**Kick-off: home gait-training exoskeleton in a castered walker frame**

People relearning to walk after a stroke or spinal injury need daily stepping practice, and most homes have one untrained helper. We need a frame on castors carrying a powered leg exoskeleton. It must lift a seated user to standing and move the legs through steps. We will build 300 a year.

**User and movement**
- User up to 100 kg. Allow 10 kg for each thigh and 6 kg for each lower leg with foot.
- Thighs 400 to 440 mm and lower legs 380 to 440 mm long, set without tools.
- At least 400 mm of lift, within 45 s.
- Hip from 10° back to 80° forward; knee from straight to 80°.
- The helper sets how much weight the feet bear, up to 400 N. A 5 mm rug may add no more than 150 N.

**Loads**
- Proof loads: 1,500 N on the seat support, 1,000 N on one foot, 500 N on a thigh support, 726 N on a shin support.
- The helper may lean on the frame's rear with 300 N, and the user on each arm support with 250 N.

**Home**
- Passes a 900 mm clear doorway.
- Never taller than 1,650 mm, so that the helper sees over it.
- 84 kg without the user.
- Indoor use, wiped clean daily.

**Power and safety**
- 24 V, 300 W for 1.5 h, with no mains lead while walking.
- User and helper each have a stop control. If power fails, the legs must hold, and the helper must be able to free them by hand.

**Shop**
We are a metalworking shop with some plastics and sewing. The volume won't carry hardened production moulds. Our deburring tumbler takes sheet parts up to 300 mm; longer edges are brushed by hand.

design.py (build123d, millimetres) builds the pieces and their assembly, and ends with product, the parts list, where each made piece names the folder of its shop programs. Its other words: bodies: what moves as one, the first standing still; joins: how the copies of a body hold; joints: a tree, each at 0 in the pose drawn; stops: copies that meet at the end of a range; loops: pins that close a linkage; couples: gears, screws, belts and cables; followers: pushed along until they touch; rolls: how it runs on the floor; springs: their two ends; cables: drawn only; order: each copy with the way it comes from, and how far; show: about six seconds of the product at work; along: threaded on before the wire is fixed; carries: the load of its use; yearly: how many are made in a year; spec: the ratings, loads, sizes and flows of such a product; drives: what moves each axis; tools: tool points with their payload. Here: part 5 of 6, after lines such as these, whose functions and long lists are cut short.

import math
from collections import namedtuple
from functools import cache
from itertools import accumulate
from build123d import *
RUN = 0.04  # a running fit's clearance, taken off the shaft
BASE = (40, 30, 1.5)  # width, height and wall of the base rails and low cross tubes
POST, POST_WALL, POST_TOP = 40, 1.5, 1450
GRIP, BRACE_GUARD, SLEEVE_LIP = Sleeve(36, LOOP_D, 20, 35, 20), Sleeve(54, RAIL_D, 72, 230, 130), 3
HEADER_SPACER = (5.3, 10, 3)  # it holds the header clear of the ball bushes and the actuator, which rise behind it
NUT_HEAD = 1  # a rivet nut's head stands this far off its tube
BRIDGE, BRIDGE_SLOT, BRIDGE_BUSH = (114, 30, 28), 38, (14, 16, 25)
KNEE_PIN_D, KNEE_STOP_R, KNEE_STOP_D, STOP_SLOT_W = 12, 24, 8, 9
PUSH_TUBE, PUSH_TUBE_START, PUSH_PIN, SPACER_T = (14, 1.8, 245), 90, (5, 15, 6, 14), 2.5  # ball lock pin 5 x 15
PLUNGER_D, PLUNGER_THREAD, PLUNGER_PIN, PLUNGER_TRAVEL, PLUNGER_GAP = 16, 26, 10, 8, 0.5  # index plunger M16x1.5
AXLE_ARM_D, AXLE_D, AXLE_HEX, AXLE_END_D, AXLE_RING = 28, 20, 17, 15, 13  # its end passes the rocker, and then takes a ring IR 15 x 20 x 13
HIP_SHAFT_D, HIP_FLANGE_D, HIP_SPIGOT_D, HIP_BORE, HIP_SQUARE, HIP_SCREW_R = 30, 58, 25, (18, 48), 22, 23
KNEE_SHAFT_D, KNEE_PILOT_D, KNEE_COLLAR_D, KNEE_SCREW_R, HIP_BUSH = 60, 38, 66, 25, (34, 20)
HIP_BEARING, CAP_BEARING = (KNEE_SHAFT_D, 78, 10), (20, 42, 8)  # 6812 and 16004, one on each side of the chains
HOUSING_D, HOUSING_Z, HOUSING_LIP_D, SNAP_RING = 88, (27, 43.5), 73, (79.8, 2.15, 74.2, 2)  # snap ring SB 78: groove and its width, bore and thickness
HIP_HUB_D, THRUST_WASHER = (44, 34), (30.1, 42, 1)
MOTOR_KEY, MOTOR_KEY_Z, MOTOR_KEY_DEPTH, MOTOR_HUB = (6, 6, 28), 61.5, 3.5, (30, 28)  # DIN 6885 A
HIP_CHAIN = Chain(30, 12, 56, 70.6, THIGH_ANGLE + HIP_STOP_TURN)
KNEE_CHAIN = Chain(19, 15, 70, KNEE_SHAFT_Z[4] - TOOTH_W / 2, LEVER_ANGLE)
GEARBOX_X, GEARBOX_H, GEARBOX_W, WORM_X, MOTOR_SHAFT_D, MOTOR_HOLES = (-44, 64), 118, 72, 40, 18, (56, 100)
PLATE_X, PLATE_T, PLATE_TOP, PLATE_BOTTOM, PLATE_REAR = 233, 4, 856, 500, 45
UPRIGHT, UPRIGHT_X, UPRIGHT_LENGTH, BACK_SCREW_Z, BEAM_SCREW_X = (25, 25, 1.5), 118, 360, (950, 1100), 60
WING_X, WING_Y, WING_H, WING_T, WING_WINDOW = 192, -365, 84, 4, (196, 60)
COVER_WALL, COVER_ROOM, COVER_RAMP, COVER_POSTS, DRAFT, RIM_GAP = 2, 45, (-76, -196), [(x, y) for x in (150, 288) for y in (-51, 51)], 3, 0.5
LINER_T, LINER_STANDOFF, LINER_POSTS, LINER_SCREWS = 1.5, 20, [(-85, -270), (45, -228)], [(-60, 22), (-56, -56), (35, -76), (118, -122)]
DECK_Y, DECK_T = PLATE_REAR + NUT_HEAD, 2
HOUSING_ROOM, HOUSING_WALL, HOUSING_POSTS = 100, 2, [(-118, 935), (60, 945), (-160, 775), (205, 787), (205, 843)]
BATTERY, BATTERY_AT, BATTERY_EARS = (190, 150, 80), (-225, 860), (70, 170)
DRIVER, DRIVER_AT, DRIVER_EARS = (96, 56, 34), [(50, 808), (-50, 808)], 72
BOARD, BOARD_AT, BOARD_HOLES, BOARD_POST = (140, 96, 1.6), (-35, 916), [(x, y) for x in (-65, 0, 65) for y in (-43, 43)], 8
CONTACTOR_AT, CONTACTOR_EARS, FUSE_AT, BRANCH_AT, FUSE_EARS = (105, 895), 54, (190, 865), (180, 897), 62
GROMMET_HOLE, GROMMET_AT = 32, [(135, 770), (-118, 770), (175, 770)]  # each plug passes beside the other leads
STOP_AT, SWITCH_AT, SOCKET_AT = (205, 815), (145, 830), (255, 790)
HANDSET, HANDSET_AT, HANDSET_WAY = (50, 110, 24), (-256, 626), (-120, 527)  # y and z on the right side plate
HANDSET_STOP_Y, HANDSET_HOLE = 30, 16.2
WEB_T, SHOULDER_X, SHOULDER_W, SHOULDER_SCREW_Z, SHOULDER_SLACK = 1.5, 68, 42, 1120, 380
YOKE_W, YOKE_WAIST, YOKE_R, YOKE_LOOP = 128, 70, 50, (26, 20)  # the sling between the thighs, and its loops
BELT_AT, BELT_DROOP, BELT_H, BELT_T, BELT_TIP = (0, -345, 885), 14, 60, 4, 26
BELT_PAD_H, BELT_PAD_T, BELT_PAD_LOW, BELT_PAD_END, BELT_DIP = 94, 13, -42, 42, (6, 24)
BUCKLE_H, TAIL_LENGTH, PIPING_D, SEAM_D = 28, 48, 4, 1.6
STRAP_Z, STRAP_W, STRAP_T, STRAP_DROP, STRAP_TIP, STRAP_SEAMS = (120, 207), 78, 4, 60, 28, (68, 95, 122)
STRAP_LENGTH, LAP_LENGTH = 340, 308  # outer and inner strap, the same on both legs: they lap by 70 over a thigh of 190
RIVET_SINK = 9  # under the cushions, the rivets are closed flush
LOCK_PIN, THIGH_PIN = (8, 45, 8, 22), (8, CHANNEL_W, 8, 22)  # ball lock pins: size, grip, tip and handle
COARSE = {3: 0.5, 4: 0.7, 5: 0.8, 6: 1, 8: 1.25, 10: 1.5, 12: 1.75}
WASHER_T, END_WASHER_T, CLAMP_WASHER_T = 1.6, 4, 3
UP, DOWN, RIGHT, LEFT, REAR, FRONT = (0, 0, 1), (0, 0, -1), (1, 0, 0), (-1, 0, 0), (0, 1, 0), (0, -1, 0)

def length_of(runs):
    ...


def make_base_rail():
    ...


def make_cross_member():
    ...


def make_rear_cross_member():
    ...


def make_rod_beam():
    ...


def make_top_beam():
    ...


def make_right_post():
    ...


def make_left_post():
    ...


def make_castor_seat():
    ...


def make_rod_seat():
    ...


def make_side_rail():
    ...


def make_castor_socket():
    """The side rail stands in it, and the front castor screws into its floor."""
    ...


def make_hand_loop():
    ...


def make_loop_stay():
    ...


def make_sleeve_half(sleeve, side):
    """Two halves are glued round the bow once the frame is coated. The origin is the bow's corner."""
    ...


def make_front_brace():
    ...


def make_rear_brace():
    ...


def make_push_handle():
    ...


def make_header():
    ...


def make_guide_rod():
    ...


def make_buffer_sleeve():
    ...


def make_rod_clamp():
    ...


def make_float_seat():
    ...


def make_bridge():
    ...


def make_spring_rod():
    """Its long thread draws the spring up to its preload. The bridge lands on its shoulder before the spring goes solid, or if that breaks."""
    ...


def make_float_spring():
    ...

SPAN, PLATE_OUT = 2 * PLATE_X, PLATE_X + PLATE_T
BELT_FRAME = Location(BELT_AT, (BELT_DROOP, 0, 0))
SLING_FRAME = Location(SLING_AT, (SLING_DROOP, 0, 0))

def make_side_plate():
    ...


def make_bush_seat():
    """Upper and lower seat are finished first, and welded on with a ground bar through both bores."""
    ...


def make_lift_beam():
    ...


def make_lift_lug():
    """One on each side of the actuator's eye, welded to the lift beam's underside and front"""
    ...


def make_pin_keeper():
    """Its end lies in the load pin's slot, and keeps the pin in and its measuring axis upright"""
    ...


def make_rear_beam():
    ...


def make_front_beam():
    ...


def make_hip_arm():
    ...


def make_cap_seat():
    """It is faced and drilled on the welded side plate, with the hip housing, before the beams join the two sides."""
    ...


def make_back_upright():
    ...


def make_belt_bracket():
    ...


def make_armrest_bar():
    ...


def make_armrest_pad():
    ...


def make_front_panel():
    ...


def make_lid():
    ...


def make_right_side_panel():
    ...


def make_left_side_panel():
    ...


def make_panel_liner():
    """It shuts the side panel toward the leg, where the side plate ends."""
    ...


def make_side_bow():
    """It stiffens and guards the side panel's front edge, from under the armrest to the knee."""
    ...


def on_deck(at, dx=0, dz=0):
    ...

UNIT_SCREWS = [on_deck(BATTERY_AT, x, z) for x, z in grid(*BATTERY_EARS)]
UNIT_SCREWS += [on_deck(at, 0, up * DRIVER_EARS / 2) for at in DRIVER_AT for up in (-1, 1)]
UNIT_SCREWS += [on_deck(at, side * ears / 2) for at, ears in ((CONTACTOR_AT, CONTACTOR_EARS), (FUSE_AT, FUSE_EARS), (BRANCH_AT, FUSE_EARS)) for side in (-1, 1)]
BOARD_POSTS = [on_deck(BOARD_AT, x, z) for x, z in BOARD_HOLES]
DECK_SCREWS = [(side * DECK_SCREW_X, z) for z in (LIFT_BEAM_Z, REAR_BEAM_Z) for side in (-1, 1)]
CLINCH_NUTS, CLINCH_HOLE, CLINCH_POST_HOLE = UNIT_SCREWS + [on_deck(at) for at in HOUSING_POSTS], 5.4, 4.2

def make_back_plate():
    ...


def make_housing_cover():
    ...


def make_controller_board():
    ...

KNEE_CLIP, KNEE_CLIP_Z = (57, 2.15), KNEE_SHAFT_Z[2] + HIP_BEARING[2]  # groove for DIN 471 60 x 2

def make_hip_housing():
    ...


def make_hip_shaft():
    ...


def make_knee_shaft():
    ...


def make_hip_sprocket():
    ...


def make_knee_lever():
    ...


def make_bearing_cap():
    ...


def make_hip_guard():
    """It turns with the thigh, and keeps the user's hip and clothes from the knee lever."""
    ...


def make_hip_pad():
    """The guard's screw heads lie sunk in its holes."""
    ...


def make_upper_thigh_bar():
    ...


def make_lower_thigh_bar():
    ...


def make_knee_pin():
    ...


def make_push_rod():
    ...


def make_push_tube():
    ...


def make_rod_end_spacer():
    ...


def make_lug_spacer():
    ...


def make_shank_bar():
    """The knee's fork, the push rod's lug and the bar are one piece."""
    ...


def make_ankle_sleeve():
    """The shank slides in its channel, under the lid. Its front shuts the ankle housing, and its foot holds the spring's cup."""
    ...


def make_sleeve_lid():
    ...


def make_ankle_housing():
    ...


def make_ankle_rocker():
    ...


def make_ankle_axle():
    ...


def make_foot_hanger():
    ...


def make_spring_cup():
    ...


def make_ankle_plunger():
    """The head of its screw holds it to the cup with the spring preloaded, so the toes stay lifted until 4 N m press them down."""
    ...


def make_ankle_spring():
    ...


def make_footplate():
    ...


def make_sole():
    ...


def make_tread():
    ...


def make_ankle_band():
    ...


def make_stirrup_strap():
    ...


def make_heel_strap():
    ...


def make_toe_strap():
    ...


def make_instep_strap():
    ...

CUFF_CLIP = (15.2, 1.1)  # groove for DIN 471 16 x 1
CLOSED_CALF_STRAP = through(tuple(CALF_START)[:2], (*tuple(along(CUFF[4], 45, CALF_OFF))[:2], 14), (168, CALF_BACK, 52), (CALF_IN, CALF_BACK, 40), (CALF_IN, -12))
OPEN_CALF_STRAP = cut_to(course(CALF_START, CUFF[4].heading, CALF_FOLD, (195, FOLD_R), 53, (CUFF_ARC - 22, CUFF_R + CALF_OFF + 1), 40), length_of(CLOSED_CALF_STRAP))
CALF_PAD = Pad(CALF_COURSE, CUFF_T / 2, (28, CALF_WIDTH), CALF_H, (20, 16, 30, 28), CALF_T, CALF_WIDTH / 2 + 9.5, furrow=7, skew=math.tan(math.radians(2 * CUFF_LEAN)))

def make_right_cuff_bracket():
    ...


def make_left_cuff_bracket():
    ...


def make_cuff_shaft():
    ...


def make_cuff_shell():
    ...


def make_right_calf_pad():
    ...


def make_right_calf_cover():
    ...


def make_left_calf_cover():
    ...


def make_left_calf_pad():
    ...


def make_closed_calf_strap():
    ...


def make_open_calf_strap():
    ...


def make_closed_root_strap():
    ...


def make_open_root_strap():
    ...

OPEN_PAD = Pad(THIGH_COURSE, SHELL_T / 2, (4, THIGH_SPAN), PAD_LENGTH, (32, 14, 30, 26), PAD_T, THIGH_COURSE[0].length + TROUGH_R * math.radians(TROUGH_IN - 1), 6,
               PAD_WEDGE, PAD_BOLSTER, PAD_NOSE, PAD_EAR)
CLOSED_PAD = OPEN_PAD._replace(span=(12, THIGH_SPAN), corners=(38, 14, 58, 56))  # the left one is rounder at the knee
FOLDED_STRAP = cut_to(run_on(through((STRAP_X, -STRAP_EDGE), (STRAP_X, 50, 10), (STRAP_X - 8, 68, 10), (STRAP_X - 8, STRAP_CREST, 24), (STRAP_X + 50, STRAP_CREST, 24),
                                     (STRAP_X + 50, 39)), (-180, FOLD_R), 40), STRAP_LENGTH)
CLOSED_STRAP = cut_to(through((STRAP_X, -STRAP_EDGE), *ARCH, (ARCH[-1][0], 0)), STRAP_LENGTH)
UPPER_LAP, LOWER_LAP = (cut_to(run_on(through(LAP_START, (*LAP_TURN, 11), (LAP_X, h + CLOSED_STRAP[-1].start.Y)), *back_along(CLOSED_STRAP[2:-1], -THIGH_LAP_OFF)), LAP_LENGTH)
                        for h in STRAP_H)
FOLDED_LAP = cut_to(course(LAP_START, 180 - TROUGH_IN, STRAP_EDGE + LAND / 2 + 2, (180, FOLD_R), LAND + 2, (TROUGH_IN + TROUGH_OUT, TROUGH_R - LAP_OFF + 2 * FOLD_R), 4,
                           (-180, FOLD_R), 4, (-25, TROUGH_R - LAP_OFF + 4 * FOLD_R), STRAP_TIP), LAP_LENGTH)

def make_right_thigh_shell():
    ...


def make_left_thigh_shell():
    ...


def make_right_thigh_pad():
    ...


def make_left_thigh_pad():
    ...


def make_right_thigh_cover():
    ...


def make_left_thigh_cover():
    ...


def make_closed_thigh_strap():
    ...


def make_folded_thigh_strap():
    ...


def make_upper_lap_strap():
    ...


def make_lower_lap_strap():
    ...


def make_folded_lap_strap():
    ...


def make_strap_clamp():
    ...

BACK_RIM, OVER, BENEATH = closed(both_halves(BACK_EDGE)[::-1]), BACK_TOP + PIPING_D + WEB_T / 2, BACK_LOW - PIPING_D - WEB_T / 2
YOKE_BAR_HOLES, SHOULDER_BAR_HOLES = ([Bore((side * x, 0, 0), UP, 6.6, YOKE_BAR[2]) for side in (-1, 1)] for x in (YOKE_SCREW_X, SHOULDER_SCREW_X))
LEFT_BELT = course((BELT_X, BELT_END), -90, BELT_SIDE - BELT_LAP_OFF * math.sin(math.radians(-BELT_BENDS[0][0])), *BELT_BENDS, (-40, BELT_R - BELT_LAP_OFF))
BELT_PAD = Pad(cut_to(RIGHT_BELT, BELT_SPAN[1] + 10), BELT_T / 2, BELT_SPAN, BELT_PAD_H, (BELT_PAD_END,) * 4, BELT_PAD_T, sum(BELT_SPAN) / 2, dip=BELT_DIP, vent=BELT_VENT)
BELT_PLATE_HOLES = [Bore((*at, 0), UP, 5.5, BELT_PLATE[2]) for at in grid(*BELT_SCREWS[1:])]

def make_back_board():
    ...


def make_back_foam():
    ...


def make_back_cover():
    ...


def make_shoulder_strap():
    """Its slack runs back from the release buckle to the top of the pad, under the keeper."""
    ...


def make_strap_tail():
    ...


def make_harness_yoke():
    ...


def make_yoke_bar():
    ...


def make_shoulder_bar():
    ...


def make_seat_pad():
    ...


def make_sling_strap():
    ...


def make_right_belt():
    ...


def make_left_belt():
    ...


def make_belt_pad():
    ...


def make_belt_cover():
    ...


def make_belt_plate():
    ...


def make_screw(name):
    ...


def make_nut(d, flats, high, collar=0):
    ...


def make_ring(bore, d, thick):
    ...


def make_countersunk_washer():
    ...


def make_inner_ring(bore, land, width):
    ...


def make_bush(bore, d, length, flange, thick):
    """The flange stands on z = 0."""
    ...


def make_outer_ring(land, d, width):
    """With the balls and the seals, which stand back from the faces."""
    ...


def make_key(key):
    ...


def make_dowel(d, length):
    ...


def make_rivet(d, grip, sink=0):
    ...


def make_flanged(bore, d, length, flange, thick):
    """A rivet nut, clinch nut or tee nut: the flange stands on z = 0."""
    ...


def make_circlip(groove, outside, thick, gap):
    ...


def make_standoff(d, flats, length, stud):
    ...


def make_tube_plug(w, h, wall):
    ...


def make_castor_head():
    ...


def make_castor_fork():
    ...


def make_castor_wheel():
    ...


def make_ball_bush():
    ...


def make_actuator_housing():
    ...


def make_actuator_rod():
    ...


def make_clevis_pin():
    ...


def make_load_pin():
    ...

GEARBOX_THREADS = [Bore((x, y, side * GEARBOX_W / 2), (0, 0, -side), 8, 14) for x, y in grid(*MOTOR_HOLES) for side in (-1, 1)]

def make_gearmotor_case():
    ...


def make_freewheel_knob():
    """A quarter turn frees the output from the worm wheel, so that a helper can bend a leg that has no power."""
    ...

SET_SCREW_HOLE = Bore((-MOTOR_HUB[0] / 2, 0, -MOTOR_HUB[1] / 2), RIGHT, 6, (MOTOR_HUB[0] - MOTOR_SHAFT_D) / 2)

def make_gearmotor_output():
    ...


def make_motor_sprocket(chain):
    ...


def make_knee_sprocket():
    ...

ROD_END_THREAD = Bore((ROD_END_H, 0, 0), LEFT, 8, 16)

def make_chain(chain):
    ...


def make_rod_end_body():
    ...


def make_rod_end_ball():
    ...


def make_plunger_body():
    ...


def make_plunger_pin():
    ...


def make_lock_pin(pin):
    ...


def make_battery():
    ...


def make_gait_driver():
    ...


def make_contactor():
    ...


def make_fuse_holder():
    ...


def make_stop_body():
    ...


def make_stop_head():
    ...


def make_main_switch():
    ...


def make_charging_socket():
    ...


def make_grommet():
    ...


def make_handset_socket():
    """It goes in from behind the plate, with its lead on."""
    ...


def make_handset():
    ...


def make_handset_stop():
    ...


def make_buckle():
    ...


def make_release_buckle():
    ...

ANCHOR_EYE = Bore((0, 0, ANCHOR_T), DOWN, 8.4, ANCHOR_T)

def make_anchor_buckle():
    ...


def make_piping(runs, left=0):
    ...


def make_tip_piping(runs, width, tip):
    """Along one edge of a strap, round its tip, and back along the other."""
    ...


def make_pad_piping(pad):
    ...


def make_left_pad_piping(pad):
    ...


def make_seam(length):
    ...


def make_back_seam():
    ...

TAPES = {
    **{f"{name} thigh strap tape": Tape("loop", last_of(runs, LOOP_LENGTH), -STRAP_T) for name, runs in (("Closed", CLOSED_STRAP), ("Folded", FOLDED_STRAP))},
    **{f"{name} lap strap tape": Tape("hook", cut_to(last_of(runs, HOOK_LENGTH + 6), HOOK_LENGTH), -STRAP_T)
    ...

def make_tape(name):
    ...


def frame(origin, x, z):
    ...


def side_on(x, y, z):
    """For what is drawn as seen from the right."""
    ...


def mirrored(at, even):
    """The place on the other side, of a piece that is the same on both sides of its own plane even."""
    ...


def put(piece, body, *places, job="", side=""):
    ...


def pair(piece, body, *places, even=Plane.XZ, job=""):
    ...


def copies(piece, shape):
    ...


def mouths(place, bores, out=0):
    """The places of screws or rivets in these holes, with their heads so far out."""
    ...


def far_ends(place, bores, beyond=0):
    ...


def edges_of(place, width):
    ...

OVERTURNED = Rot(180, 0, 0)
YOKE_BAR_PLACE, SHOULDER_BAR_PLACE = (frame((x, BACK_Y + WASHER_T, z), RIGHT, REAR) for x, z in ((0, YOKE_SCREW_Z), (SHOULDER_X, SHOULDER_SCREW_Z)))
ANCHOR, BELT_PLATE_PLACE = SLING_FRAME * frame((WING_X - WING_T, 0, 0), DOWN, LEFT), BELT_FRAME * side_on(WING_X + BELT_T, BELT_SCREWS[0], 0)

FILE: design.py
put("Screw M6x16, thread lock", "carriage", *far_ends(YOKE_BAR_PLACE, YOKE_BAR_HOLES))
put("Sling strap", "carriage", SLING_FRAME)
pair("Anchor buckle", "carriage", ANCHOR, even=Plane.YZ)
pair("Screw M8x20", "carriage", *mouths(ANCHOR, [ANCHOR_EYE]))
pair("Lock nut M8", "carriage", *far_ends(ANCHOR, [ANCHOR_EYE], WING_T), job="anchor")
put("Right belt", "carriage", BELT_FRAME, side="right")

for piece in ("Belt pad", "Belt cover", "Belt pad piping"):
    put(piece, "carriage", BELT_FRAME * Pos(0, 0, BELT_PAD_LOW), side="right")
put("Right belt tape", "carriage", BELT_FRAME, side="right")
put("Left belt", "carriage", mirrored(BELT_FRAME, Plane.XY), side="left")
put("Left belt piping", "carriage", *edges_of(mirrored(BELT_FRAME, Plane.XY), BELT_H), side="left")
put("Left belt tape", "carriage", mirrored(BELT_FRAME, Plane.XY), side="left")
pair("Belt plate", "carriage", BELT_PLATE_PLACE)
pair("Screw M5x10, thread lock", "carriage", *far_ends(BELT_PLATE_PLACE, BELT_PLATE_HOLES), job="belt")

# Control housing
DECK = frame((0, DECK_Y + DECK_T, 0), LEFT, REAR)
FACE = DECK * Pos(0, 0, HOUSING_ROOM + HOUSING_WALL)
HANDSET_PLACE = side_on(PLATE_OUT, *HANDSET_AT)
put("Back plate", "carriage", DECK * Pos(0, 0, -DECK_T))
put("Screw M5x16, thread lock", "carriage", *(DECK * Pos(*at) for at in DECK_SCREWS), job="deck")
put("Grommet", "carriage", *(DECK * Pos(*on_deck(at)) for at in GROMMET_AT))
put("Battery", "carriage", DECK * Pos(*on_deck(BATTERY_AT)))
put("Clinch nut", "carriage", *(DECK * Pos(*at, -DECK_T) * OVERTURNED for at in CLINCH_NUTS), job="deck")
put("Screw M4x8, nylon patch", "carriage", *(DECK * Pos(*at, 2) for at in UNIT_SCREWS), job="unit")
put("Gait driver", "carriage", *(DECK * Pos(*on_deck(at)) for at in DRIVER_AT))
put("Contactor", "carriage", DECK * Pos(*on_deck(CONTACTOR_AT)))
put("Fuse holder", "carriage", DECK * Pos(*on_deck(FUSE_AT)))
put("Branch fuses", "carriage", DECK * Pos(*on_deck(BRANCH_AT)))
put("Clinch standoff", "carriage", *(DECK * Pos(*at, -DECK_T) for at in BOARD_POSTS))
put("Controller board", "carriage", DECK * Pos(*on_deck(BOARD_AT), BOARD_POST))
put("Screw M3x6", "carriage", *(DECK * Pos(*at, BOARD_POST + BOARD[2]) for at in BOARD_POSTS))
put("Housing standoff", "carriage", *(DECK * Pos(*on_deck(at)) for at in HOUSING_POSTS))
put("Housing cover", "carriage", DECK)
put("Screw M4x8, nylon patch", "carriage", *(FACE * Pos(*on_deck(at)) for at in HOUSING_POSTS), job="housing")
PANEL_UNITS = {"Stop button": (STOP_AT, 22), "Main switch": (SWITCH_AT, 20), "Charging socket": (SOCKET_AT, 16)}
for piece, (at, d) in PANEL_UNITS.items():
    put(piece, "carriage", FACE * Pos(*on_deck(at)))
    put(f"Panel nut M{d}", "carriage", FACE * Pos(*on_deck(at), -HOUSING_WALL) * OVERTURNED, job="housing")
put("Stop button head", "carriage", FACE * Pos(*on_deck(STOP_AT), 11))
put("Handset socket", "carriage", side_on(PLATE_X, *HANDSET_WAY))
put("Panel nut M16", "carriage", side_on(PLATE_OUT, *HANDSET_WAY), job="handset")
put("Handset", "carriage", HANDSET_PLACE)
put("Handset stop", "carriage", HANDSET_PLACE * Pos(0, HANDSET_STOP_Y, HANDSET[2]))


if __name__ == "__main__":
    assembly = Compound(children=[
        *copies("Base rail", make_base_rail()),  # Base rail
        *copies("Cross member", make_cross_member()),  # Cross member
        *copies("Rear cross member", make_rear_cross_member()),  # Rear cross member
        *copies("Rod beam", make_rod_beam()),  # Rod beam
        *copies("Top beam", make_top_beam()),  # Top beam
        *copies("Right post", make_right_post()),  # Right post
        *copies("Left post", make_left_post()),  # Left post
        *copies("Castor seat", make_castor_seat()),  # Castor seat
        *copies("Castor socket", make_castor_socket()),  # Castor socket
        *copies("Rod seat", make_rod_seat()),  # Rod seat
        *copies("Float seat", make_float_seat()),  # Float seat
        *copies("Side rail", make_side_rail()),  # Side rail
        *copies("Hand loop", make_hand_loop()),  # Hand loop
        *copies("Loop stay", make_loop_stay()),  # Loop stay
        *copies("Front brace", make_front_brace()),  # Front brace
        *copies("Rear brace", make_rear_brace()),  # Rear brace
        *copies("Push handle", make_push_handle()),  # Push handle
        *copies("Grip half A", make_sleeve_half(GRIP, 1)),  # Grip half A
        *copies("Grip half B", make_sleeve_half(GRIP, -1)),  # Grip half B
        *copies("Front guard half A", make_sleeve_half(BRACE_GUARD, 1)),  # Front guard half A
        *copies("Front guard half B", make_sleeve_half(BRACE_GUARD, -1)),  # Front guard half B
        *copies("Rear guard half A", make_sleeve_half(BRACE_GUARD, 1)),  # Rear guard half A
        *copies("Rear guard half B", make_sleeve_half(BRACE_GUARD, -1)),  # Rear guard half B
        *copies("Lift lug", make_lift_lug()),  # Lift lug
        *copies("Header", make_header()),  # Header
        *copies("Guide rod", make_guide_rod()),  # Guide rod
        *copies("Buffer sleeve", make_buffer_sleeve()),  # Buffer sleeve
        *copies("Rod clamp", make_rod_clamp()),  # Rod clamp
        *copies("Bridge", make_bridge()),  # Bridge
        *copies("Spring rod", make_spring_rod()),  # Spring rod
        *copies("Float spring", make_float_spring()),  # Float spring
        *copies("Pin keeper", make_pin_keeper()),  # Pin keeper
        *copies("Side plate", make_side_plate()),  # Side plate
        *copies("Lift beam", make_lift_beam()),  # Lift beam
        *copies("Rear beam", make_rear_beam()),  # Rear beam
        *copies("Front beam", make_front_beam()),  # Front beam
        *copies("Hip arm", make_hip_arm()),  # Hip arm
        *copies("Cap seat", make_cap_seat()),  # Cap seat
        *copies("Bush seat", make_bush_seat()),  # Bush seat
        *copies("Back upright", make_back_upright()),  # Back upright
        *copies("Armrest bar", make_armrest_bar()),  # Armrest bar
        *copies("Belt bracket", make_belt_bracket()),  # Belt bracket
        *copies("Armrest pad", make_armrest_pad()),  # Armrest pad
        *copies("Front panel", make_front_panel()),  # Front panel
        *copies("Lid", make_lid()),  # Lid
        *copies("Back plate", make_back_plate()),  # Back plate
        *copies("Right side panel", make_right_side_panel()),  # Right side panel
        *copies("Left side panel", make_left_side_panel()),  # Left side panel
        *copies("Panel liner", make_panel_liner()),  # Panel liner
        *copies("Side bow", make_side_bow()),  # Side bow
        *copies("Housing cover", make_housing_cover()),  # Housing cover
        *copies("Controller board", make_controller_board()),  # Controller board
        *copies("Hip housing", make_hip_housing()),  # Hip housing
        *copies("Bearing cap", make_bearing_cap()),  # Bearing cap
        *copies("Hip guard", make_hip_guard()),  # Hip guard
        *copies("Hip pad", make_hip_pad()),  # Hip pad
        *copies("Hip sprocket", make_hip_sprocket()),  # Hip sprocket
        *copies("Hip shaft", make_hip_shaft()),  # Hip shaft
        *copies("Knee shaft", make_knee_shaft()),  # Knee shaft
        *copies("Ankle rocker", make_ankle_rocker()),  # Ankle rocker
        *copies("Knee pin", make_knee_pin()),  # Knee pin
        *copies("Cuff shaft", make_cuff_shaft()),  # Cuff shaft
        *copies("Ankle axle", make_ankle_axle()),  # Ankle axle
        *copies("Knee lever", make_knee_lever()),  # Knee lever
        *copies("Push rod", make_push_rod()),  # Push rod
        *copies("Rod end spacer", make_rod_end_spacer()),  # Rod end spacer
        *copies("Lug spacer", make_lug_spacer()),  # Lug spacer
        *copies("Push tube", make_push_tube()),  # Push tube
        *copies("Upper thigh bar", make_upper_thigh_bar()),  # Upper thigh bar
        *copies("Lower thigh bar", make_lower_thigh_bar()),  # Lower thigh bar
        *copies("Right cuff bracket", make_right_cuff_bracket()),  # Right cuff bracket
        *copies("Left cuff bracket", make_left_cuff_bracket()),  # Left cuff bracket
        *copies("Shank bar", make_shank_bar()),  # Shank bar
        *copies("Ankle sleeve", make_ankle_sleeve()),  # Ankle sleeve
        *copies("Sleeve lid", make_sleeve_lid()),  # Sleeve lid
        *copies("Ankle housing", make_ankle_housing()),  # Ankle housing
        *copies("Spring cup", make_spring_cup()),  # Spring cup
        *copies("Ankle plunger", make_ankle_plunger()),  # Ankle plunger
        *copies("Footplate", make_footplate()),  # Footplate
        *copies("Foot hanger", make_foot_hanger()),  # Foot hanger
        *copies("Ankle spring", make_ankle_spring()),  # Ankle spring
        *copies("Tread", make_tread()),  # Tread
        *copies("Sole", make_sole()),  # Sole
        *copies("Stirrup strap", make_stirrup_strap()),  # Stirrup strap
        *copies("Toe strap", make_toe_strap()),  # Toe strap
        *copies("Heel strap", make_heel_strap()),  # Heel strap
        *copies("Instep strap", make_instep_strap()),  # Instep strap
        *copies("Ankle band", make_ankle_band()),  # Ankle band
        *copies("Cuff shell", make_cuff_shell()),  # Cuff shell
        *copies("Right thigh shell", make_right_thigh_shell()),  # Right thigh shell
        *copies("Left thigh shell", make_left_thigh_shell()),  # Left thigh shell
        *copies("Right calf pad", make_right_calf_pad()),  # Right calf pad
        *copies("Right calf cover", make_right_calf_cover()),  # Right calf cover
        *copies("Left calf pad", make_left_calf_pad()),  # Left calf pad
        *copies("Left calf cover", make_left_calf_cover()),  # Left calf cover
        *copies("Right thigh pad", make_right_thigh_pad()),  # Right thigh pad
        *copies("Right thigh cover", make_right_thigh_cover()),  # Right thigh cover
        *copies("Left thigh pad", make_left_thigh_pad()),  # Left thigh pad
        *copies("Left thigh cover", make_left_thigh_cover()),  # Left thigh cover
        *copies("Back foam", make_back_foam()),  # Back foam
        *copies("Open calf strap", make_open_calf_strap()),  # Open calf strap
        *copies("Closed calf strap", make_closed_calf_strap()),  # Closed calf strap
        *copies("Open root strap", make_open_root_strap()),  # Open root strap
        *copies("Closed root strap", make_closed_root_strap()),  # Closed root strap
        *copies("Folded thigh strap", make_folded_thigh_strap()),  # Folded thigh strap
        *copies("Closed thigh strap", make_closed_thigh_strap()),  # Closed thigh strap
        *copies("Folded lap strap", make_folded_lap_strap()),  # Folded lap strap
        *copies("Upper lap strap", make_upper_lap_strap()),  # Upper lap strap
        *copies("Lower lap strap", make_lower_lap_strap()),  # Lower lap strap
        *copies("Strap clamp", make_strap_clamp()),  # Strap clamp
        *copies("Back cover", make_back_cover()),  # Back cover
        *copies("Right belt", make_right_belt()),  # Right belt
        *copies("Left belt", make_left_belt()),  # Left belt
        *copies("Belt pad", make_belt_pad()),  # Belt pad
        *copies("Belt cover", make_belt_cover()),  # Belt cover
        *copies("Belt plate", make_belt_plate()),  # Belt plate
        *copies("Back board", make_back_board()),  # Back board
        *copies("Shoulder strap", make_shoulder_strap()),  # Shoulder strap
        *copies("Strap tail", make_strap_tail()),  # Strap tail
        *copies("Harness yoke", make_harness_yoke()),  # Harness yoke
        *copies("Yoke bar", make_yoke_bar()),  # Yoke bar
        *copies("Shoulder bar", make_shoulder_bar()),  # Shoulder bar
        *copies("Seat pad", make_seat_pad()),  # Seat pad
        *copies("Sling strap", make_sling_strap()),  # Sling strap
        *copies("Folded thigh strap piping", make_piping(FOLDED_STRAP)),  # Folded thigh strap piping
        *copies("Closed thigh strap piping", make_piping(CLOSED_STRAP)),  # Closed thigh strap piping
        *copies("Folded lap strap piping", make_tip_piping(FOLDED_LAP, STRAP_W, STRAP_TIP)),  # Folded lap strap piping
        *copies("Upper lap strap piping", make_tip_piping(UPPER_LAP, STRAP_W, STRAP_TIP)),  # Upper lap strap piping
        *copies("Lower lap strap piping", make_tip_piping(LOWER_LAP, STRAP_W, STRAP_TIP)),  # Lower lap strap piping
        *copies("Open calf strap piping", make_piping(OPEN_CALF_STRAP)),  # Open calf strap piping
        *copies("Closed calf strap piping", make_piping(CLOSED_CALF_STRAP)),  # Closed calf strap piping
        *copies("Left belt piping", make_piping(LEFT_BELT)),  # Left belt piping
        *copies("Back piping", make_piping(BACK_RIM, -PIPING_D / 2)),  # Back piping
        *copies("Right thigh pad piping", make_pad_piping(OPEN_PAD)),  # Right thigh pad piping
        *copies("Left thigh pad piping", make_left_pad_piping(CLOSED_PAD)),  # Left thigh pad piping
        *copies("Right calf pad piping", make_pad_piping(CALF_PAD)),  # Right calf pad piping
        *copies("Left calf pad piping", make_left_pad_piping(CALF_PAD)),  # Left calf pad piping
        *copies("Belt pad piping", make_pad_piping(BELT_PAD)),  # Belt pad piping
        *copies("Strap seam", make_seam(STRAP_W)),  # Strap seam
        *copies("Back seam", make_back_seam()),  # Back seam
        *copies("Shoulder tack", make_seam(SHOULDER_W)),  # Shoulder tack
        *copies("Yoke tack", make_seam(YOKE_W)),  # Yoke tack
        *copies("Closed thigh strap tape", make_tape("Closed thigh strap tape")),  # Closed thigh strap tape
        *copies("Folded thigh strap tape", make_tape("Folded thigh strap tape")),  # Folded thigh strap tape
        *copies("Upper lap strap tape", make_tape("Upper lap strap tape")),  # Upper lap strap tape
        *copies("Lower lap strap tape", make_tape("Lower lap strap tape")),  # Lower lap strap tape
        *copies("Folded lap strap tape", make_tape("Folded lap strap tape")),  # Folded lap strap tape
        *copies("Closed calf strap tape", make_tape("Closed calf strap tape")),  # Closed calf strap tape
        *copies("Open calf strap tape", make_tape("Open calf strap tape")),  # Open calf strap tape
        *copies("Closed root strap tape", make_tape("Closed root strap tape")),  # Closed root strap tape
        *copies("Open root strap tape", make_tape("Open root strap tape")),  # Open root strap tape
        *copies("Right belt tape", make_tape("Right belt tape")),  # Right belt tape
        *copies("Left belt tape", make_tape("Left belt tape")),  # Left belt tape
        *copies("Ankle band loop", make_tape("Ankle band loop")),  # Ankle band loop
        *copies("Ankle band hook", make_tape("Ankle band hook")),  # Ankle band hook
        *copies("Toe strap loop", make_tape("Toe strap loop")),  # Toe strap loop
        *copies("Toe strap hook", make_tape("Toe strap hook")),  # Toe strap hook
        *copies("Castor head", make_castor_head()),  # Castor head
        *copies("Castor fork", make_castor_fork()),  # Castor fork
        *copies("Castor wheel", make_castor_wheel()),  # Castor wheel
        *copies("Rail plug", make_tube_plug(*BASE)),  # Rail plug
        *copies("Post plug", make_tube_plug(POST, POST, POST_WALL)),  # Post plug
        *copies("Upright plug", make_tube_plug(*UPRIGHT)),  # Upright plug
        *copies("Rivet nut", make_flanged(5, 6.9, 13, 10, NUT_HEAD)),  # Rivet nut
        *copies("Tee nut", make_flanged(6, 7.7, 9, 19, 1.3)),  # Tee nut
        *copies("Ball bush", make_ball_bush()),  # Ball bush
        *copies("Actuator housing", make_actuator_housing()),  # Actuator housing
        *copies("Actuator rod", make_actuator_rod()),  # Actuator rod
        *copies("Clevis pin", make_clevis_pin()),  # Clevis pin
        *copies("Load pin", make_load_pin()),  # Load pin
        *copies("E-clip", make_circlip(9, 18.5, 1.1, 7.6)),  # E-clip
        *copies("Gearmotor case", make_gearmotor_case()),  # Gearmotor case
        *copies("Gearmotor output", make_gearmotor_output()),  # Gearmotor output
        *copies("Freewheel knob", make_freewheel_knob()),  # Freewheel knob
        *copies("Hip motor sprocket", make_motor_sprocket(HIP_CHAIN)),  # Hip motor sprocket
        *copies("Knee motor sprocket", make_motor_sprocket(KNEE_CHAIN)),  # Knee motor sprocket
        *copies("Knee sprocket", make_knee_sprocket()),  # Knee sprocket
        *copies("Hip chain", make_chain(HIP_CHAIN)),  # Hip chain
        *copies("Knee chain", make_chain(KNEE_CHAIN)),  # Knee chain
        *copies("Motor key", make_key(MOTOR_KEY)),  # Motor key
        *copies("Hip bearing outer ring", make_outer_ring(66.3, *HIP_BEARING[1:])),  # Hip bearing outer ring
        *copies("Hip bearing inner ring", make_inner_ring(HIP_BEARING[0], 66.3, HIP_BEARING[2])),  # Hip bearing inner ring
        *copies("Cap bearing outer ring", make_outer_ring(27.2, *CAP_BEARING[1:])),  # Cap bearing outer ring
        *copies("Cap bearing inner ring", make_inner_ring(CAP_BEARING[0], 27.2, CAP_BEARING[2])),  # Cap bearing inner ring
        *copies("Hip bush", make_ring(HIP_SHAFT_D, *HIP_BUSH)),  # Hip bush
        *copies("Bridge bush", make_ring(*BRIDGE_BUSH)),  # Bridge bush
        *copies("Thrust washer", make_ring(*THRUST_WASHER)),  # Thrust washer
        *copies("Knee bush", make_bush(KNEE_PIN_D + RUN, 14, 9, 20, 1)),  # Knee bush
        *copies("Bush 16", make_bush(16, 18, 12, 24, 1)),  # Bush 16
        *copies("Bush 20", make_bush(20, 23, 11.5, 30, 1.5)),  # Bush 20
        *copies("Axle ring", make_ring(AXLE_END_D, AXLE_D - RUN, AXLE_RING)),  # Axle ring
        *copies("Circlip 60", make_circlip(KNEE_CLIP[0], 67, 2, 8)),  # Circlip 60
        *copies("Snap ring 78", make_circlip(SNAP_RING[2], SNAP_RING[0], SNAP_RING[3], 14)),  # Snap ring 78
        *copies("Circlip 16", make_circlip(CUFF_CLIP[0], 19.6, 1, 3)),  # Circlip 16
        *copies("Rod end body", make_rod_end_body()),  # Rod end body
        *copies("Rod end ball", make_rod_end_ball()),  # Rod end ball
        *copies("Plunger body", make_plunger_body()),  # Plunger body
        *copies("Plunger pin", make_plunger_pin()),  # Plunger pin
        *copies("Plunger nut", make_nut(PLUNGER_D, 24, 8)),  # Plunger nut
        *copies("Lock pin", make_lock_pin(LOCK_PIN)),  # Lock pin
        *copies("Thigh lock pin", make_lock_pin(THIGH_PIN)),  # Thigh lock pin
        *copies("Rod lock pin", make_lock_pin(PUSH_PIN)),  # Rod lock pin
        *copies("Buckle", make_buckle()),  # Buckle
        *copies("Release buckle", make_release_buckle()),  # Release buckle
        *copies("Anchor buckle", make_anchor_buckle()),  # Anchor buckle
        *copies("Battery", make_battery()),  # Battery
        *copies("Gait driver", make_gait_driver()),  # Gait driver
        *copies("Contactor", make_contactor()),  # Contactor
        *copies("Fuse holder", make_fuse_holder()),  # Fuse holder
        *copies("Branch fuses", make_fuse_holder()),  # Branch fuses
        *copies("Stop button", make_stop_body()),  # Stop button
        *copies("Stop button head", make_stop_head()),  # Stop button head
        *copies("Main switch", make_main_switch()),  # Main switch
        *copies("Charging socket", make_charging_socket()),  # Charging socket
        *copies("Panel nut M22", make_nut(22, 27, 3)),  # Panel nut M22
        *copies("Panel nut M20", make_nut(20, 24, 3)),  # Panel nut M20
        *copies("Panel nut M16", make_nut(16, 19, 2.8)),  # Panel nut M16
        *copies("Handset socket", make_handset_socket()),  # Handset socket
        *copies("Grommet", make_grommet()),  # Grommet
        *copies("Handset", make_handset()),  # Handset
        *copies("Handset stop", make_handset_stop()),  # Handset stop
        *copies("Cover standoff", make_standoff(4, 7, COVER_ROOM, 8)),  # Cover standoff
        *copies("Short standoff", make_standoff(4, 7, LINER_STANDOFF, 8)),  # Short standoff
        *copies("Housing standoff", make_standoff(4, 7, HOUSING_ROOM, 8)),  # Housing standoff
        *copies("Clinch nut", make_flanged(4, CLINCH_HOLE, 2.9, 7.9, 2)),  # Clinch nut
        *copies("Clinch standoff", make_ring(3, CLINCH_POST_HOLE, DECK_T + BOARD_POST)),  # Clinch standoff
        *copies("Screw M3x6", make_screw("ISO7380 M3x6")),  # Screw M3x6
        *copies("Screw M5x25", make_screw("ISO7380 M5x25")),  # Screw M5x25
        *copies("Screw M8x20", make_screw("ISO7380 M8x20")),  # Screw M8x20
        *copies("Screw M8x35", make_screw("ISO7380 M8x35")),  # Screw M8x35
        *copies("Screw M4x8, nylon patch", make_screw("ISO7380 M4x8")),  # Screw M4x8, nylon patch
        *copies("Screw M4x6, nylon patch", make_screw("ISO7380 M4x6")),  # Screw M4x6, nylon patch
        *copies("Screw M5x10, thread lock", make_screw("ISO7380 M5x10")),  # Screw M5x10, thread lock
        *copies("Screw M5x16, thread lock", make_screw("ISO7380 M5x16")),  # Screw M5x16, thread lock
        *copies("Screw M6x8, thread lock", make_screw("ISO7380 M6x8")),  # Screw M6x8, thread lock
        *copies("Screw M6x12, thread lock", make_screw("ISO7380 M6x12")),  # Screw M6x12, thread lock
        *copies("Screw M6x16, thread lock", make_screw("ISO7380 M6x16")),  # Screw M6x16, thread lock
        *copies("Screw M6x20, thread lock", make_screw("ISO7380 M6x20")),  # Screw M6x20, thread lock
        *copies("Screw M6x35, thread lock", make_screw("ISO7380 M6x35")),  # Screw M6x35, thread lock
        *copies("Screw M8x16, thread lock", make_screw("ISO7380 M8x16")),  # Screw M8x16, thread lock
        *copies("Screw M8x25, thread lock", make_screw("ISO7380 M8x25")),  # Screw M8x25, thread lock
        *copies("Screw M8x40, thread lock", make_screw("ISO7380 M8x40")),  # Screw M8x40, thread lock
        *copies("Cap screw M5x40, thread lock", make_screw("ISO4762 M5x40")),  # Cap screw M5x40, thread lock
        *copies("Cap screw M5x20, thread lock", make_screw("ISO4762 M5x20")),  # Cap screw M5x20, thread lock
        *copies("Cap screw M6x35, thread lock", make_screw("ISO4762 M6x35")),  # Cap screw M6x35, thread lock
        *copies("Cap screw M6x80, thread lock", make_screw("ISO4762 M6x80")),  # Cap screw M6x80, thread lock
        *copies("Countersunk screw M5x16, thread lock", make_screw("ISO10642 M5x16")),  # Countersunk screw M5x16, thread lock
        *copies("Countersunk screw M6x16, thread lock", make_screw("ISO10642 M6x16")),  # Countersunk screw M6x16, thread lock
        *copies("Set screw M6x6, thread lock", make_screw("ISO4026 M6x6")),  # Set screw M6x6, thread lock
        *copies("Set screw M6x12, thread lock", make_screw("ISO4026 M6x12")),  # Set screw M6x12, thread lock
        *copies("Lock nut M8", make_nut(8, 13, 6.8, 2.4)),  # Lock nut M8
        *copies("Lock nut M5", make_nut(5, 8, 4.7, 1.5)),  # Lock nut M5
        *copies("Jam nut M8", make_nut(8, 13, 4)),  # Jam nut M8
        *copies("Washer M8", make_ring(8.4, 16, 1.6)),  # Washer M8
        *copies("Washer M6", make_ring(6.4, 12, WASHER_T)),  # Washer M6
        *copies("Large washer M6", make_ring(6.4, 18, 1.6)),  # Large washer M6
        *copies("End washer", make_ring(10.5, 28, END_WASHER_T)),  # End washer
        *copies("Countersunk washer", make_countersunk_washer()),  # Countersunk washer
        *copies("Clamp washer", make_ring(6.4, 17, CLAMP_WASHER_T)),  # Clamp washer
        *copies("Header spacer", make_ring(*HEADER_SPACER)),  # Header spacer
        *copies("Dowel 5x16", make_dowel(5, 16)),  # Dowel 5x16
        *copies("Dowel 6x24", make_dowel(6, 24)),  # Dowel 6x24
        *copies("Dowel 8x32", make_dowel(8, 32)),  # Dowel 8x32
        *copies("Dowel 12x16", make_dowel(12, 16)),  # Dowel 12x16
        *copies("Rivet 5x9", make_rivet(5, 9, RIVET_SINK)),  # Rivet 5x9
        *copies("Rivet 5x12", make_rivet(5, 12)),  # Rivet 5x12
        *copies("Rivet 5x13", make_rivet(5, 13, RIVET_SINK)),  # Rivet 5x13
        *copies("Rivet 4x10", make_rivet(4, 10)),  # Rivet 4x10
    ])


# ---------------------------------------------------------------- the product

FRAME_GREY, BLACK, LEG_GREY = "#404144 paint", "#17181a paint", "#aaa99e paint"
GUARD_BLUE, GUARD_OLIVE = "#33486e plastic", "#55523f plastic"
BEIGE, BELT_BEIGE, SHELL_BEIGE, WEB_GREY = "#cdbda9 fabric", "#b3a796 fabric", "#b3a796 paint", "#838a99 fabric"
CASTOR_NAME = "hooded swivel castor 75 x 32 with total-lock brake and side pedals, polyurethane tyre on a ball bearing, stem M12 x 25 with a locking patch, 90 kg"
ACTUATOR_NAME = ("electric linear actuator 24 V 6 A, 4000 N, pull only (splined: its nut lifts off when the load is set down), 12 mm/s, stroke 450, self-locking, "
                 "safety nut, Hall encoder, end switches, manual lowering")
GEARMOTOR_NAME = "brushless worm gear motor 24 V 200 W, 100:1, 38 N m, 30 rpm, with power-off brake 1 N m, freewheel knob, motor encoder and absolute output encoder"
HIP_BEARING_NAME, CAP_BEARING_NAME = "ball bearing 6812-2RS, 60 x 78 x 10, 11.4 kN static", "ball bearing 16004-2RS, 20 x 42 x 8, 4.1 kN static"
ROD_END_NAME = "rod end SI8T/K, female M8, bore 8, 10 kN"
PLUNGER_NAME = "index plunger M16x1.5, pin 10, travel 8, no rest position"
STOP_NAME = "one-piece emergency stop button 22 mm, red mushroom head, twist release, 2 NC"
HANDSET_NAME = "wired handset with six keys, a stop button (2 NC), a coiled cord and a 40 N magnet back"
TACK_NAME = "bonded polyester thread Tex 135, sewn as a bar tack through both plies"


def made(material, finish, **more):
    return {"material": material, "finish": finish, **more}


def bought(name, material, finish, grams, threads=(), **more):
    return {"bought": name, "material": material, "finish": finish, "grams": grams, **({"threads": list(threads)} if threads else {}), **more}


def standard(name):
    return {"bought": name, "finish": "zinc steel"}


def thread(male, d, start, end, pitch=0):
    return {"male": male, "d": d, "pitch": pitch or COARSE[d], "from": [0, 0, start], "to": [0, 0, end]}


def tapped(b):
    return {"male": False, "d": b.d, "pitch": b.pitch or COARSE[b.d], "from": list(b.at), "to": list(Vector(b.at) + Vector(b.along) * b.depth)}


def parallel_key(key):
    return bought("parallel key DIN6885 A {} x {} x {}, steel C45".format(*key), "steel C45", "steel", round(math.prod(key) * 0.0073))


def dowel(d, length):
    return bought(f"hardened dowel pin {d} m6 x {length}, steel, ISO 8734", "hardened steel, 60 HRC", "ground steel", round(d * d * length * 0.00617, 1))

def motor_sprocket(chain, grams):
    name = f"sprocket 08B-1, {chain.motor_teeth} teeth, finished to order: bore {MOTOR_SHAFT_D}, keyway {MOTOR_KEY[0]}, set screw M6"
    return bought(name, "steel C45", "blackened steel", grams, [tapped(SET_SCREW_HOLE)])


def roller_chain(chain):
    return bought(f"roller chain 08B-1, simplex, {chain.links} pitches with a connecting link", "steel", "steel", round(chain.links * 8.76))


def lock_pin(pin, kilonewtons, grams):
    return bought(f"ball lock pin {pin[0]} x {pin[1]}, round handle, stainless, {kilonewtons} kN double shear", "stainless steel 304", "stainless steel", grams)


def standoff(length):
    threads = [thread(True, 4, 0, -8), thread(False, 4, length, length - 10)]
    return bought(f"male-female hexagon standoff M4 x {length} + 8, 7 across flats, steel", "zinc steel", "zinc steel", round(length * 0.32), threads)


def piping(length):
    return bought("vinyl piping cord 4 mm, by the metre", "fabric", "#d9d4c8 fabric", round(length / 100))


def pad_piping(pad):
    return piping(2 * (pad.span[1] - pad.span[0] + pad.length))


def tape(name):
    kind, runs, _, width = TAPES[name]
    finish = "#141415 fabric" if name.startswith(("Ankle", "Toe")) else BEIGE
    return bought(f"sew-on {kind} tape {width} mm, polyamide, 10 N a square cm in shear, by the metre", "fabric", finish, round(length_of(runs) * width / 3000, 1))


def seam(finish):
    return bought("polyester welt cord 1.6 mm, top-stitched, by the metre", "fabric", finish, 0.2)


PIECES = {
    "Base rail": made("mild steel S235", FRAME_GREY),
    "Cross member": made("mild steel S235", FRAME_GREY),
    "Rear cross member": made("mild steel S235", FRAME_GREY),
    "Rod beam": made("mild steel S235", FRAME_GREY),
    "Top beam": made("mild steel S235", FRAME_GREY),
    "Right post": made("mild steel S235", FRAME_GREY),
    "Left post": made("mild steel S235", FRAME_GREY),
    "Castor seat": made("mild steel S235", FRAME_GREY),
    "Castor socket": made("mild steel S235", FRAME_GREY),
    "Rod seat": made("mild steel S235", FRAME_GREY),
    "Float seat": made("mild steel S235", FRAME_GREY),
    "Side rail": made("mild steel S235", FRAME_GREY),
    "Hand loop": made("mild steel S235", FRAME_GREY),
    "Loop stay": made("mild steel S235", FRAME_GREY),
    "Front brace": made("mild steel S235", FRAME_GREY),
    "Rear brace": made("mild steel S235", FRAME_GREY),
    "Push handle": made("mild steel S235", FRAME_GREY),
    "Grip half A": made("foam", GUARD_BLUE),
    "Grip half B": made("foam", GUARD_BLUE),
    "Front guard half A": made("foam", GUARD_OLIVE, folder="brace_guard_half_a"),
    "Front guard half B": made("foam", GUARD_OLIVE, folder="brace_guard_half_b"),
    "Rear guard half A": made("foam", GUARD_BLUE, folder="brace_guard_half_a"),
    "Rear guard half B": made("foam", GUARD_BLUE, folder="brace_guard_half_b"),
    "Lift lug": made("mild steel S235", BLACK),
    "Header": made("aluminium 5052-H32", FRAME_GREY),
    "Guide rod": made("hardened shaft steel", "chrome"),
    "Buffer sleeve": made("rubber EPDM", "black rubber"),
    "Rod clamp": made("aluminium 6061-T6", BLACK),
    "Bridge": made("aluminium 6061-T6", "black aluminium"),
    "Spring rod": made("aluminium 7075-T6", "dark grey aluminium"),
    "Float spring": made("spring steel", "zinc steel"),
    "Pin keeper": made("stainless steel 304", "stainless steel"),
    "Side plate": made("mild steel S235", BLACK),
    "Lift beam": made("mild steel S235", BLACK),
    "Rear beam": made("mild steel S235", BLACK),
    "Front beam": made("mild steel S235", BLACK),
    "Hip arm": made("mild steel S235", BLACK),
    "Cap seat": made("mild steel S235", BLACK),
    "Bush seat": made("mild steel S235", BLACK),
    "Back upright": made("mild steel S235", BLACK),
    "Armrest bar": made("mild steel S235", BLACK),
    "Belt bracket": made("structural steel S355", BLACK),
    "Armrest pad": made("foam", "#1b1c1e plastic"),
    "Front panel": made("aluminium 5052-H32", BLACK),
    "Lid": made("aluminium 5052-H32", BLACK),
    "Back plate": made("aluminium 5052-H32", "#a9aaa0 paint"),
    "Right side panel": made("ABS", "#172635 plastic"),
    "Left side panel": made("ABS", "#172635 plastic"),
    "Panel liner": made("aluminium 5052-H32", "#14333f paint"),
    "Side bow": made("aluminium 6063-T6", "aluminium"),
    "Housing cover": made("ABS V0", "#a9aaa0 plastic"),
    "Controller board": made("FR4", "green"),
    "Hip housing": made("mild steel S235", BLACK),
    "Bearing cap": made("aluminium 7075-T6", "aluminium"),
    "Hip guard": made("aluminium 5052-H32", BLACK),
    "Hip pad": made("foam", "#1b1c1e plastic"),
    "Hip sprocket": made("steel C45", "blackened steel"),
    "Hip shaft": made("alloy steel 42CrMo4", "blackened steel"),
    "Knee shaft": made("aluminium 7075-T6", "black aluminium"),
    "Ankle rocker": made("alloy steel 42CrMo4", "blackened steel"),
    "Knee pin": made("alloy steel 42CrMo4", "zinc steel"),
    "Cuff shaft": made("alloy steel 42CrMo4", "zinc steel"),
    "Ankle axle": made("alloy steel 42CrMo4", "zinc steel"),
    "Knee lever": made("mild steel S235", "zinc steel"),
    "Push rod": made("stainless steel 303", "stainless steel"),
    "Rod end spacer": made("stainless steel 303", "stainless steel"),
    "Lug spacer": made("stainless steel 303", "stainless steel"),
    "Push tube": made("stainless steel 304", "stainless steel"),
    "Upper thigh bar": made("aluminium 7075-T6", LEG_GREY),
    "Lower thigh bar": made("aluminium 7075-T6", LEG_GREY),
    "Right cuff bracket": made("aluminium 7075-T6", LEG_GREY),
    "Left cuff bracket": made("aluminium 7075-T6", LEG_GREY),
    "Shank bar": made("aluminium 6061-T6", LEG_GREY),
    "Ankle sleeve": made("aluminium 6061-T6", LEG_GREY),
    "Sleeve lid": made("aluminium 6061-T6", LEG_GREY),
    "Ankle housing": made("aluminium 6061-T6", LEG_GREY),
    "Spring cup": made("aluminium 6061-T6", LEG_GREY),
    "Ankle plunger": made("stainless steel 303", "stainless steel"),
    "Footplate": made("aluminium 6061-T6", LEG_GREY),
    "Foot hanger": made("aluminium 7075-T6", BLACK),
    "Ankle spring": made("spring steel", "steel"),
    "Tread": made("rubber NR", "black rubber"),
    "Sole": made("rubber NR", "#77776e rubber"),
    "Stirrup strap": made("fabric", "#141415 fabric"),
    "Toe strap": made("fabric", "#141415 fabric"),
    "Heel strap": made("fabric", "#141415 fabric"),
    "Instep strap": made("fabric", "#141415 fabric"),
    "Ankle band": made("fabric", "#141415 fabric"),
    "Cuff shell": made("aluminium 6061-T6", SHELL_BEIGE),
    "Right thigh shell": made("aluminium 6061-T6", SHELL_BEIGE),
    "Left thigh shell": made("aluminium 6061-T6", SHELL_BEIGE),
    "Right calf pad": made("foam", BEIGE),
    "Right calf cover": made("fabric", BEIGE),
    "Left calf pad": made("foam", BEIGE),
    "Left calf cover": made("fabric", BEIGE),
    "Right thigh pad": made("foam", BEIGE),
    "Right thigh cover": made("fabric", BEIGE),
    "Left thigh pad": made("foam", BEIGE),
    "Left thigh cover": made("fabric", BEIGE),
    "Back foam": made("foam", BEIGE),
    "Open calf strap": made("fabric", BEIGE),
    "Closed calf strap": made("fabric", BEIGE),
    "Open root strap": made("fabric", BEIGE),
    "Closed root strap": made("fabric", BEIGE),
    "Folded thigh strap": made("fabric", BEIGE),
    "Closed thigh strap": made("fabric", BEIGE),
    "Folded lap strap": made("fabric", BEIGE),
    "Upper lap strap": made("fabric", BEIGE),
    "Lower lap strap": made("fabric", BEIGE),
    "Strap clamp": made("stainless steel 304", "stainless steel"),
    "Back cover": made("fabric", BEIGE),
    "Right belt": made("fabric", BELT_BEIGE),
    "Left belt": made("fabric", BELT_BEIGE),
    "Belt pad": made("foam", BELT_BEIGE),
    "Belt cover": made("fabric", BELT_BEIGE),
    "Belt plate": made("stainless steel 304", "stainless steel"),
    "Back board": made("plywood", "plywood"),
    "Shoulder strap": made("fabric", WEB_GREY),
    "Strap tail": made("fabric", WEB_GREY),
    "Harness yoke": made("fabric", WEB_GREY),
    "Yoke bar": made("stainless steel 304", "stainless steel"),
    "Shoulder bar": made("stainless steel 304", "stainless steel"),
    "Seat pad": made("foam", WEB_GREY),
    "Sling strap": made("fabric", WEB_GREY),
    "Folded thigh strap piping": piping(STRAP_LENGTH),
    "Closed thigh strap piping": piping(STRAP_LENGTH),
    "Folded lap strap piping": piping(2 * LAP_LENGTH + STRAP_W),
    "Upper lap strap piping": piping(2 * LAP_LENGTH + STRAP_W),
    "Lower lap strap piping": piping(2 * LAP_LENGTH + STRAP_W),
    "Open calf strap piping": piping(length_of(OPEN_CALF_STRAP)),
    "Closed calf strap piping": piping(length_of(CLOSED_CALF_STRAP)),
    "Left belt piping": piping(length_of(LEFT_BELT)),
    "Back piping": piping(length_of(BACK_RIM)),
    "Right thigh pad piping": pad_piping(OPEN_PAD),
    "Left thigh pad piping": pad_piping(CLOSED_PAD),
    "Right calf pad piping": pad_piping(CALF_PAD),
    "Left calf pad piping": pad_piping(CALF_PAD),
    "Belt pad piping": pad_piping(BELT_PAD),
    "Strap seam": seam(BELT_BEIGE),
    "Back seam": seam(BELT_BEIGE),
    "Shoulder tack": bought(TACK_NAME, "fabric", WEB_GREY, 0.1),
    "Yoke tack": bought(TACK_NAME, "fabric", WEB_GREY, 0.3),
    **{name: tape(name) for name in TAPES},
    "Castor head": bought(CASTOR_NAME, "zinc steel", "zinc steel", 69, [thread(True, 12, 0, 25)]),
    "Castor fork": bought(CASTOR_NAME, "zinc steel", "#2a2b2d paint", 156),
    "Castor wheel": bought(CASTOR_NAME, "TPU", "#55544e rubber", 101),
    "Rail plug": bought("ribbed plastic insert for 40 x 30 tube", "LDPE", "black plastic", 7),
    "Post plug": bought("ribbed plastic insert for 40 x 40 tube", "LDPE", "black plastic", 9),
    "Upright plug": bought("ribbed plastic insert for 25 x 25 tube", "LDPE", "black plastic", 4),
    "Rivet nut": bought("blind rivet nut M5, flat head, sheet 0.5-3, steel", "zinc steel", "zinc steel", 2, [thread(False, 5, -6.5, -12)]),
    "Tee nut": bought("tee nut M6 x 9, four prongs, steel", "mild steel", "zinc steel", 4, [thread(False, 6, -7.7, 1.3)]),
    "Ball bush": bought("double-length linear ball bush LMKC25UU, square centre flange, with wipers, 1560 N, 3140 N static", "bearing steel", "steel", 540),
    "Actuator housing": bought(ACTUATOR_NAME, "aluminium", "black paint", 2200),
    "Actuator rod": bought(ACTUATOR_NAME, "stainless steel", "stainless steel", 760),
    "Clevis pin": bought("clevis pin 12 x 36 with groove 9, hardened, zinc-plated", "steel", "zinc steel", 42),
    "Load pin": bought("load-measuring pin 12 x 50 with keeper slot, 5 kN, 5 V, amplified output, stainless", "stainless steel", "stainless steel", 80),
    "E-clip": {"bought": "DIN6799 9"},
    "Gearmotor case": bought(GEARMOTOR_NAME, "aluminium", "black paint", 2700, [tapped(b) for b in GEARBOX_THREADS]),
    "Gearmotor output": bought(GEARMOTOR_NAME, "steel", "steel", 500),
    "Freewheel knob": bought(GEARMOTOR_NAME, "PA6", "red plastic", 30),
    "Hip motor sprocket": motor_sprocket(HIP_CHAIN, 160),
    "Knee motor sprocket": motor_sprocket(KNEE_CHAIN, 240),
    "Knee sprocket": bought(f"plate wheel 08B-1, {KNEE_CHAIN.teeth} teeth, finished to order: bore {KNEE_PILOT_D}, six countersunk holes", "steel C45", "blackened steel", 170),
    "Hip chain": roller_chain(HIP_CHAIN),
    "Knee chain": roller_chain(KNEE_CHAIN),
    "Motor key": parallel_key(MOTOR_KEY),
    "Hip bearing outer ring": bought(HIP_BEARING_NAME, "bearing steel", "steel", 60),
    "Hip bearing inner ring": bought(HIP_BEARING_NAME, "bearing steel", "steel", 43),
    "Cap bearing outer ring": bought(CAP_BEARING_NAME, "bearing steel", "steel", 33),
    "Cap bearing inner ring": bought(CAP_BEARING_NAME, "bearing steel", "steel", 17),
    "Hip bush": bought("wrapped composite bush 30 x 34 x 20", "steel with sintered bronze and PTFE lining", "tin-plated steel", 30),
    "Bridge bush": bought("wrapped composite bush 14 x 16 x 25", "steel with sintered bronze and PTFE lining", "tin-plated steel", 8),
    "Thrust washer": bought("plain thrust washer 30 x 42 x 1, plastic", "acetal (POM)", "dark grey plastic", 1),
    "Knee bush": bought("flanged composite bush 12 x 14 x 9, flange 20, 13 kN", "steel with sintered bronze and PTFE lining", "tin-plated steel", 4),
    "Bush 16": bought("flanged plain bush 16 x 18 x 12, flange 24, plastic", "filled PA6 with solid lubricant", "dark grey plastic", 1),
    "Bush 20": bought("flanged plain bush 20 x 23 x 11.5, flange 30, plastic, 12 kN", "filled PA6 with solid lubricant", "dark grey plastic", 2),
    "Axle ring": bought("hardened and ground inner ring IR 15 x 20 x 13", "bearing steel", "ground steel", 14),
    "Circlip 60": bought("shaft circlip DIN 471 60 x 2, groove 57 x 2.15", "spring steel", "blackened steel", 13, flexible=True),
    "Snap ring 78": bought("flat snap ring for bores SB 78, groove 79.8 x 2.15", "spring steel", "blackened steel", 10, flexible=True),
    "Circlip 16": bought("shaft circlip DIN 471 16 x 1, groove 15.2 x 1.1", "spring steel", "blackened steel", 1, flexible=True),
    "Rod end body": bought(ROD_END_NAME, "zinc steel", "zinc steel", 33, [tapped(ROD_END_THREAD)]),
    "Rod end ball": bought(ROD_END_NAME, "bearing steel", "chrome", 10),
    "Plunger body": bought(PLUNGER_NAME, "zinc steel", "zinc steel", 35, [thread(True, PLUNGER_D, -1, -PLUNGER_THREAD, 1.5)]),
    "Plunger pin": bought(PLUNGER_NAME, "steel", "black plastic", 40),
    "Plunger nut": standard("ISO4035 M16x1.5"),
    "Lock pin": lock_pin(LOCK_PIN, 28, 33),
    "Thigh lock pin": lock_pin(THIGH_PIN, 28, 35),
    "Rod lock pin": lock_pin(PUSH_PIN, 10, 8),
    "Buckle": bought("slide buckle for 42 mm webbing", "acetal (POM)", "#8a919e plastic", 6),
    "Release buckle": bought("press-button harness buckle for 42 mm webbing, with a ladder bar that lets the strap out, 4 kN", "aluminium", "#8a919e paint", 45),
    "Anchor buckle": bought("press-button belt buckle for 38 mm webbing, with an M8 anchor plate and a ladder bar, steel, 10 kN", "steel", BLACK, 110),
    "Battery": bought("lithium-ion battery pack 24 V 25 Ah, 60 A, 100 A for 10 s, in a moulded case, with BMS protection and thermistor", "ABS", "blue plastic", 3900),
    "Gait driver": bought("dual brushless servo driver 24 V, 2 x 12 A, 25 A peak, CAN, safe torque off, encoder inputs, brake outputs", "aluminium", BLACK, 220),
    "Contactor": bought("DC contactor 24 V coil 2 W, 100 A, with auxiliary contact", "PA6", "black plastic", 160),
    "Fuse holder": bought("MIDI fuse 60 A 32 V in a covered holder", "PA6", "black plastic", 40),
    "Branch fuses": bought("two-way blade fuse holder 32 V with cover, fuses 2 A and 10 A", "PA6", "black plastic", 30),
    "Stop button": bought(STOP_NAME, "PA6", "yellow plastic", 35, [thread(True, 22, 0, -13, 1.5)]),
    "Stop button head": bought(STOP_NAME, "PA6", "red plastic", 15),
    "Main switch": bought("round rocker switch 20 mm, 24 V 10 A, threaded", "PA6", "black plastic", 8, [thread(True, 20, 0, -12, 1.5)]),
    "Charging socket": bought("circular charging socket GX16, 3 pins, 7 A", "zinc", "chrome", 12, [thread(True, 16, 0, -12, 1.5)]),
    "Panel nut M22": bought("thin panel nut M22x1.5, hexagon 27, 3 thick, brass", "brass", "nickel", 6.4, [thread(False, 22, 0, 3, 1.5)]),
    "Panel nut M20": bought("thin panel nut M20x1.5, hexagon 24, 3 thick, brass", "brass", "nickel", 4.7, [thread(False, 20, 0, 3, 1.5)]),
    "Panel nut M16": bought("thin panel nut M16x1.5, hexagon 19, 2.8 thick, brass", "brass", "nickel", 2.6, [thread(False, 16, 0, 2.8, 1.5)]),
    "Handset socket": bought("circular connector M16, 12 pins, 3 A: rear-mounted panel socket and its cable plug", "zinc", "black plastic", 35, [thread(True, 16, 0, 10, 1.5)]),
    "Grommet": bought("push-in rubber grommet, hole 32, bore 27, panel 2", "rubber", "black rubber", 3, flexible=True),
    "Handset": bought(HANDSET_NAME, "ABS", "#2a2b2d plastic", 130),
    "Handset stop": bought(HANDSET_NAME, "PA6", "red plastic", 10),
    "Cover standoff": standoff(COVER_ROOM),
    "Short standoff": standoff(LINER_STANDOFF),
    "Housing standoff": standoff(HOUSING_ROOM),
    "Clinch nut": standard("CLINCH M4"),
    "Clinch standoff": standard("STANDOFF M3x10"),
    "Screw M3x6": standard("ISO7380 M3x6"),
    "Screw M5x25": standard("ISO7380 M5x25"),
    "Screw M8x20": standard("ISO7380 M8x20"),
    "Screw M8x35": standard("ISO7380 M8x35"),
    "Screw M4x8, nylon patch": standard("ISO7380 M4x8"),
    "Screw M4x6, nylon patch": standard("ISO7380 M4x6"),
    "Screw M5x10, thread lock": standard("ISO7380 M5x10"),
    "Screw M5x16, thread lock": standard("ISO7380 M5x16"),
    "Screw M6x8, thread lock": standard("ISO7380 M6x8"),
    "Screw M6x12, thread lock": standard("ISO7380 M6x12"),
    "Screw M6x16, thread lock": standard("ISO7380 M6x16"),
    "Screw M6x20, thread lock": standard("ISO7380 M6x20"),
    "Screw M6x35, thread lock": standard("ISO7380 M6x35"),
    "Screw M8x16, thread lock": standard("ISO7380 M8x16"),
    "Screw M8x25, thread lock": standard("ISO7380 M8x25"),
    "Screw M8x40, thread lock": standard("ISO7380 M8x40"),
    "Cap screw M5x40, thread lock": standard("ISO4762 M5x40"),
    "Cap screw M5x20, thread lock": standard("ISO4762 M5x20"),
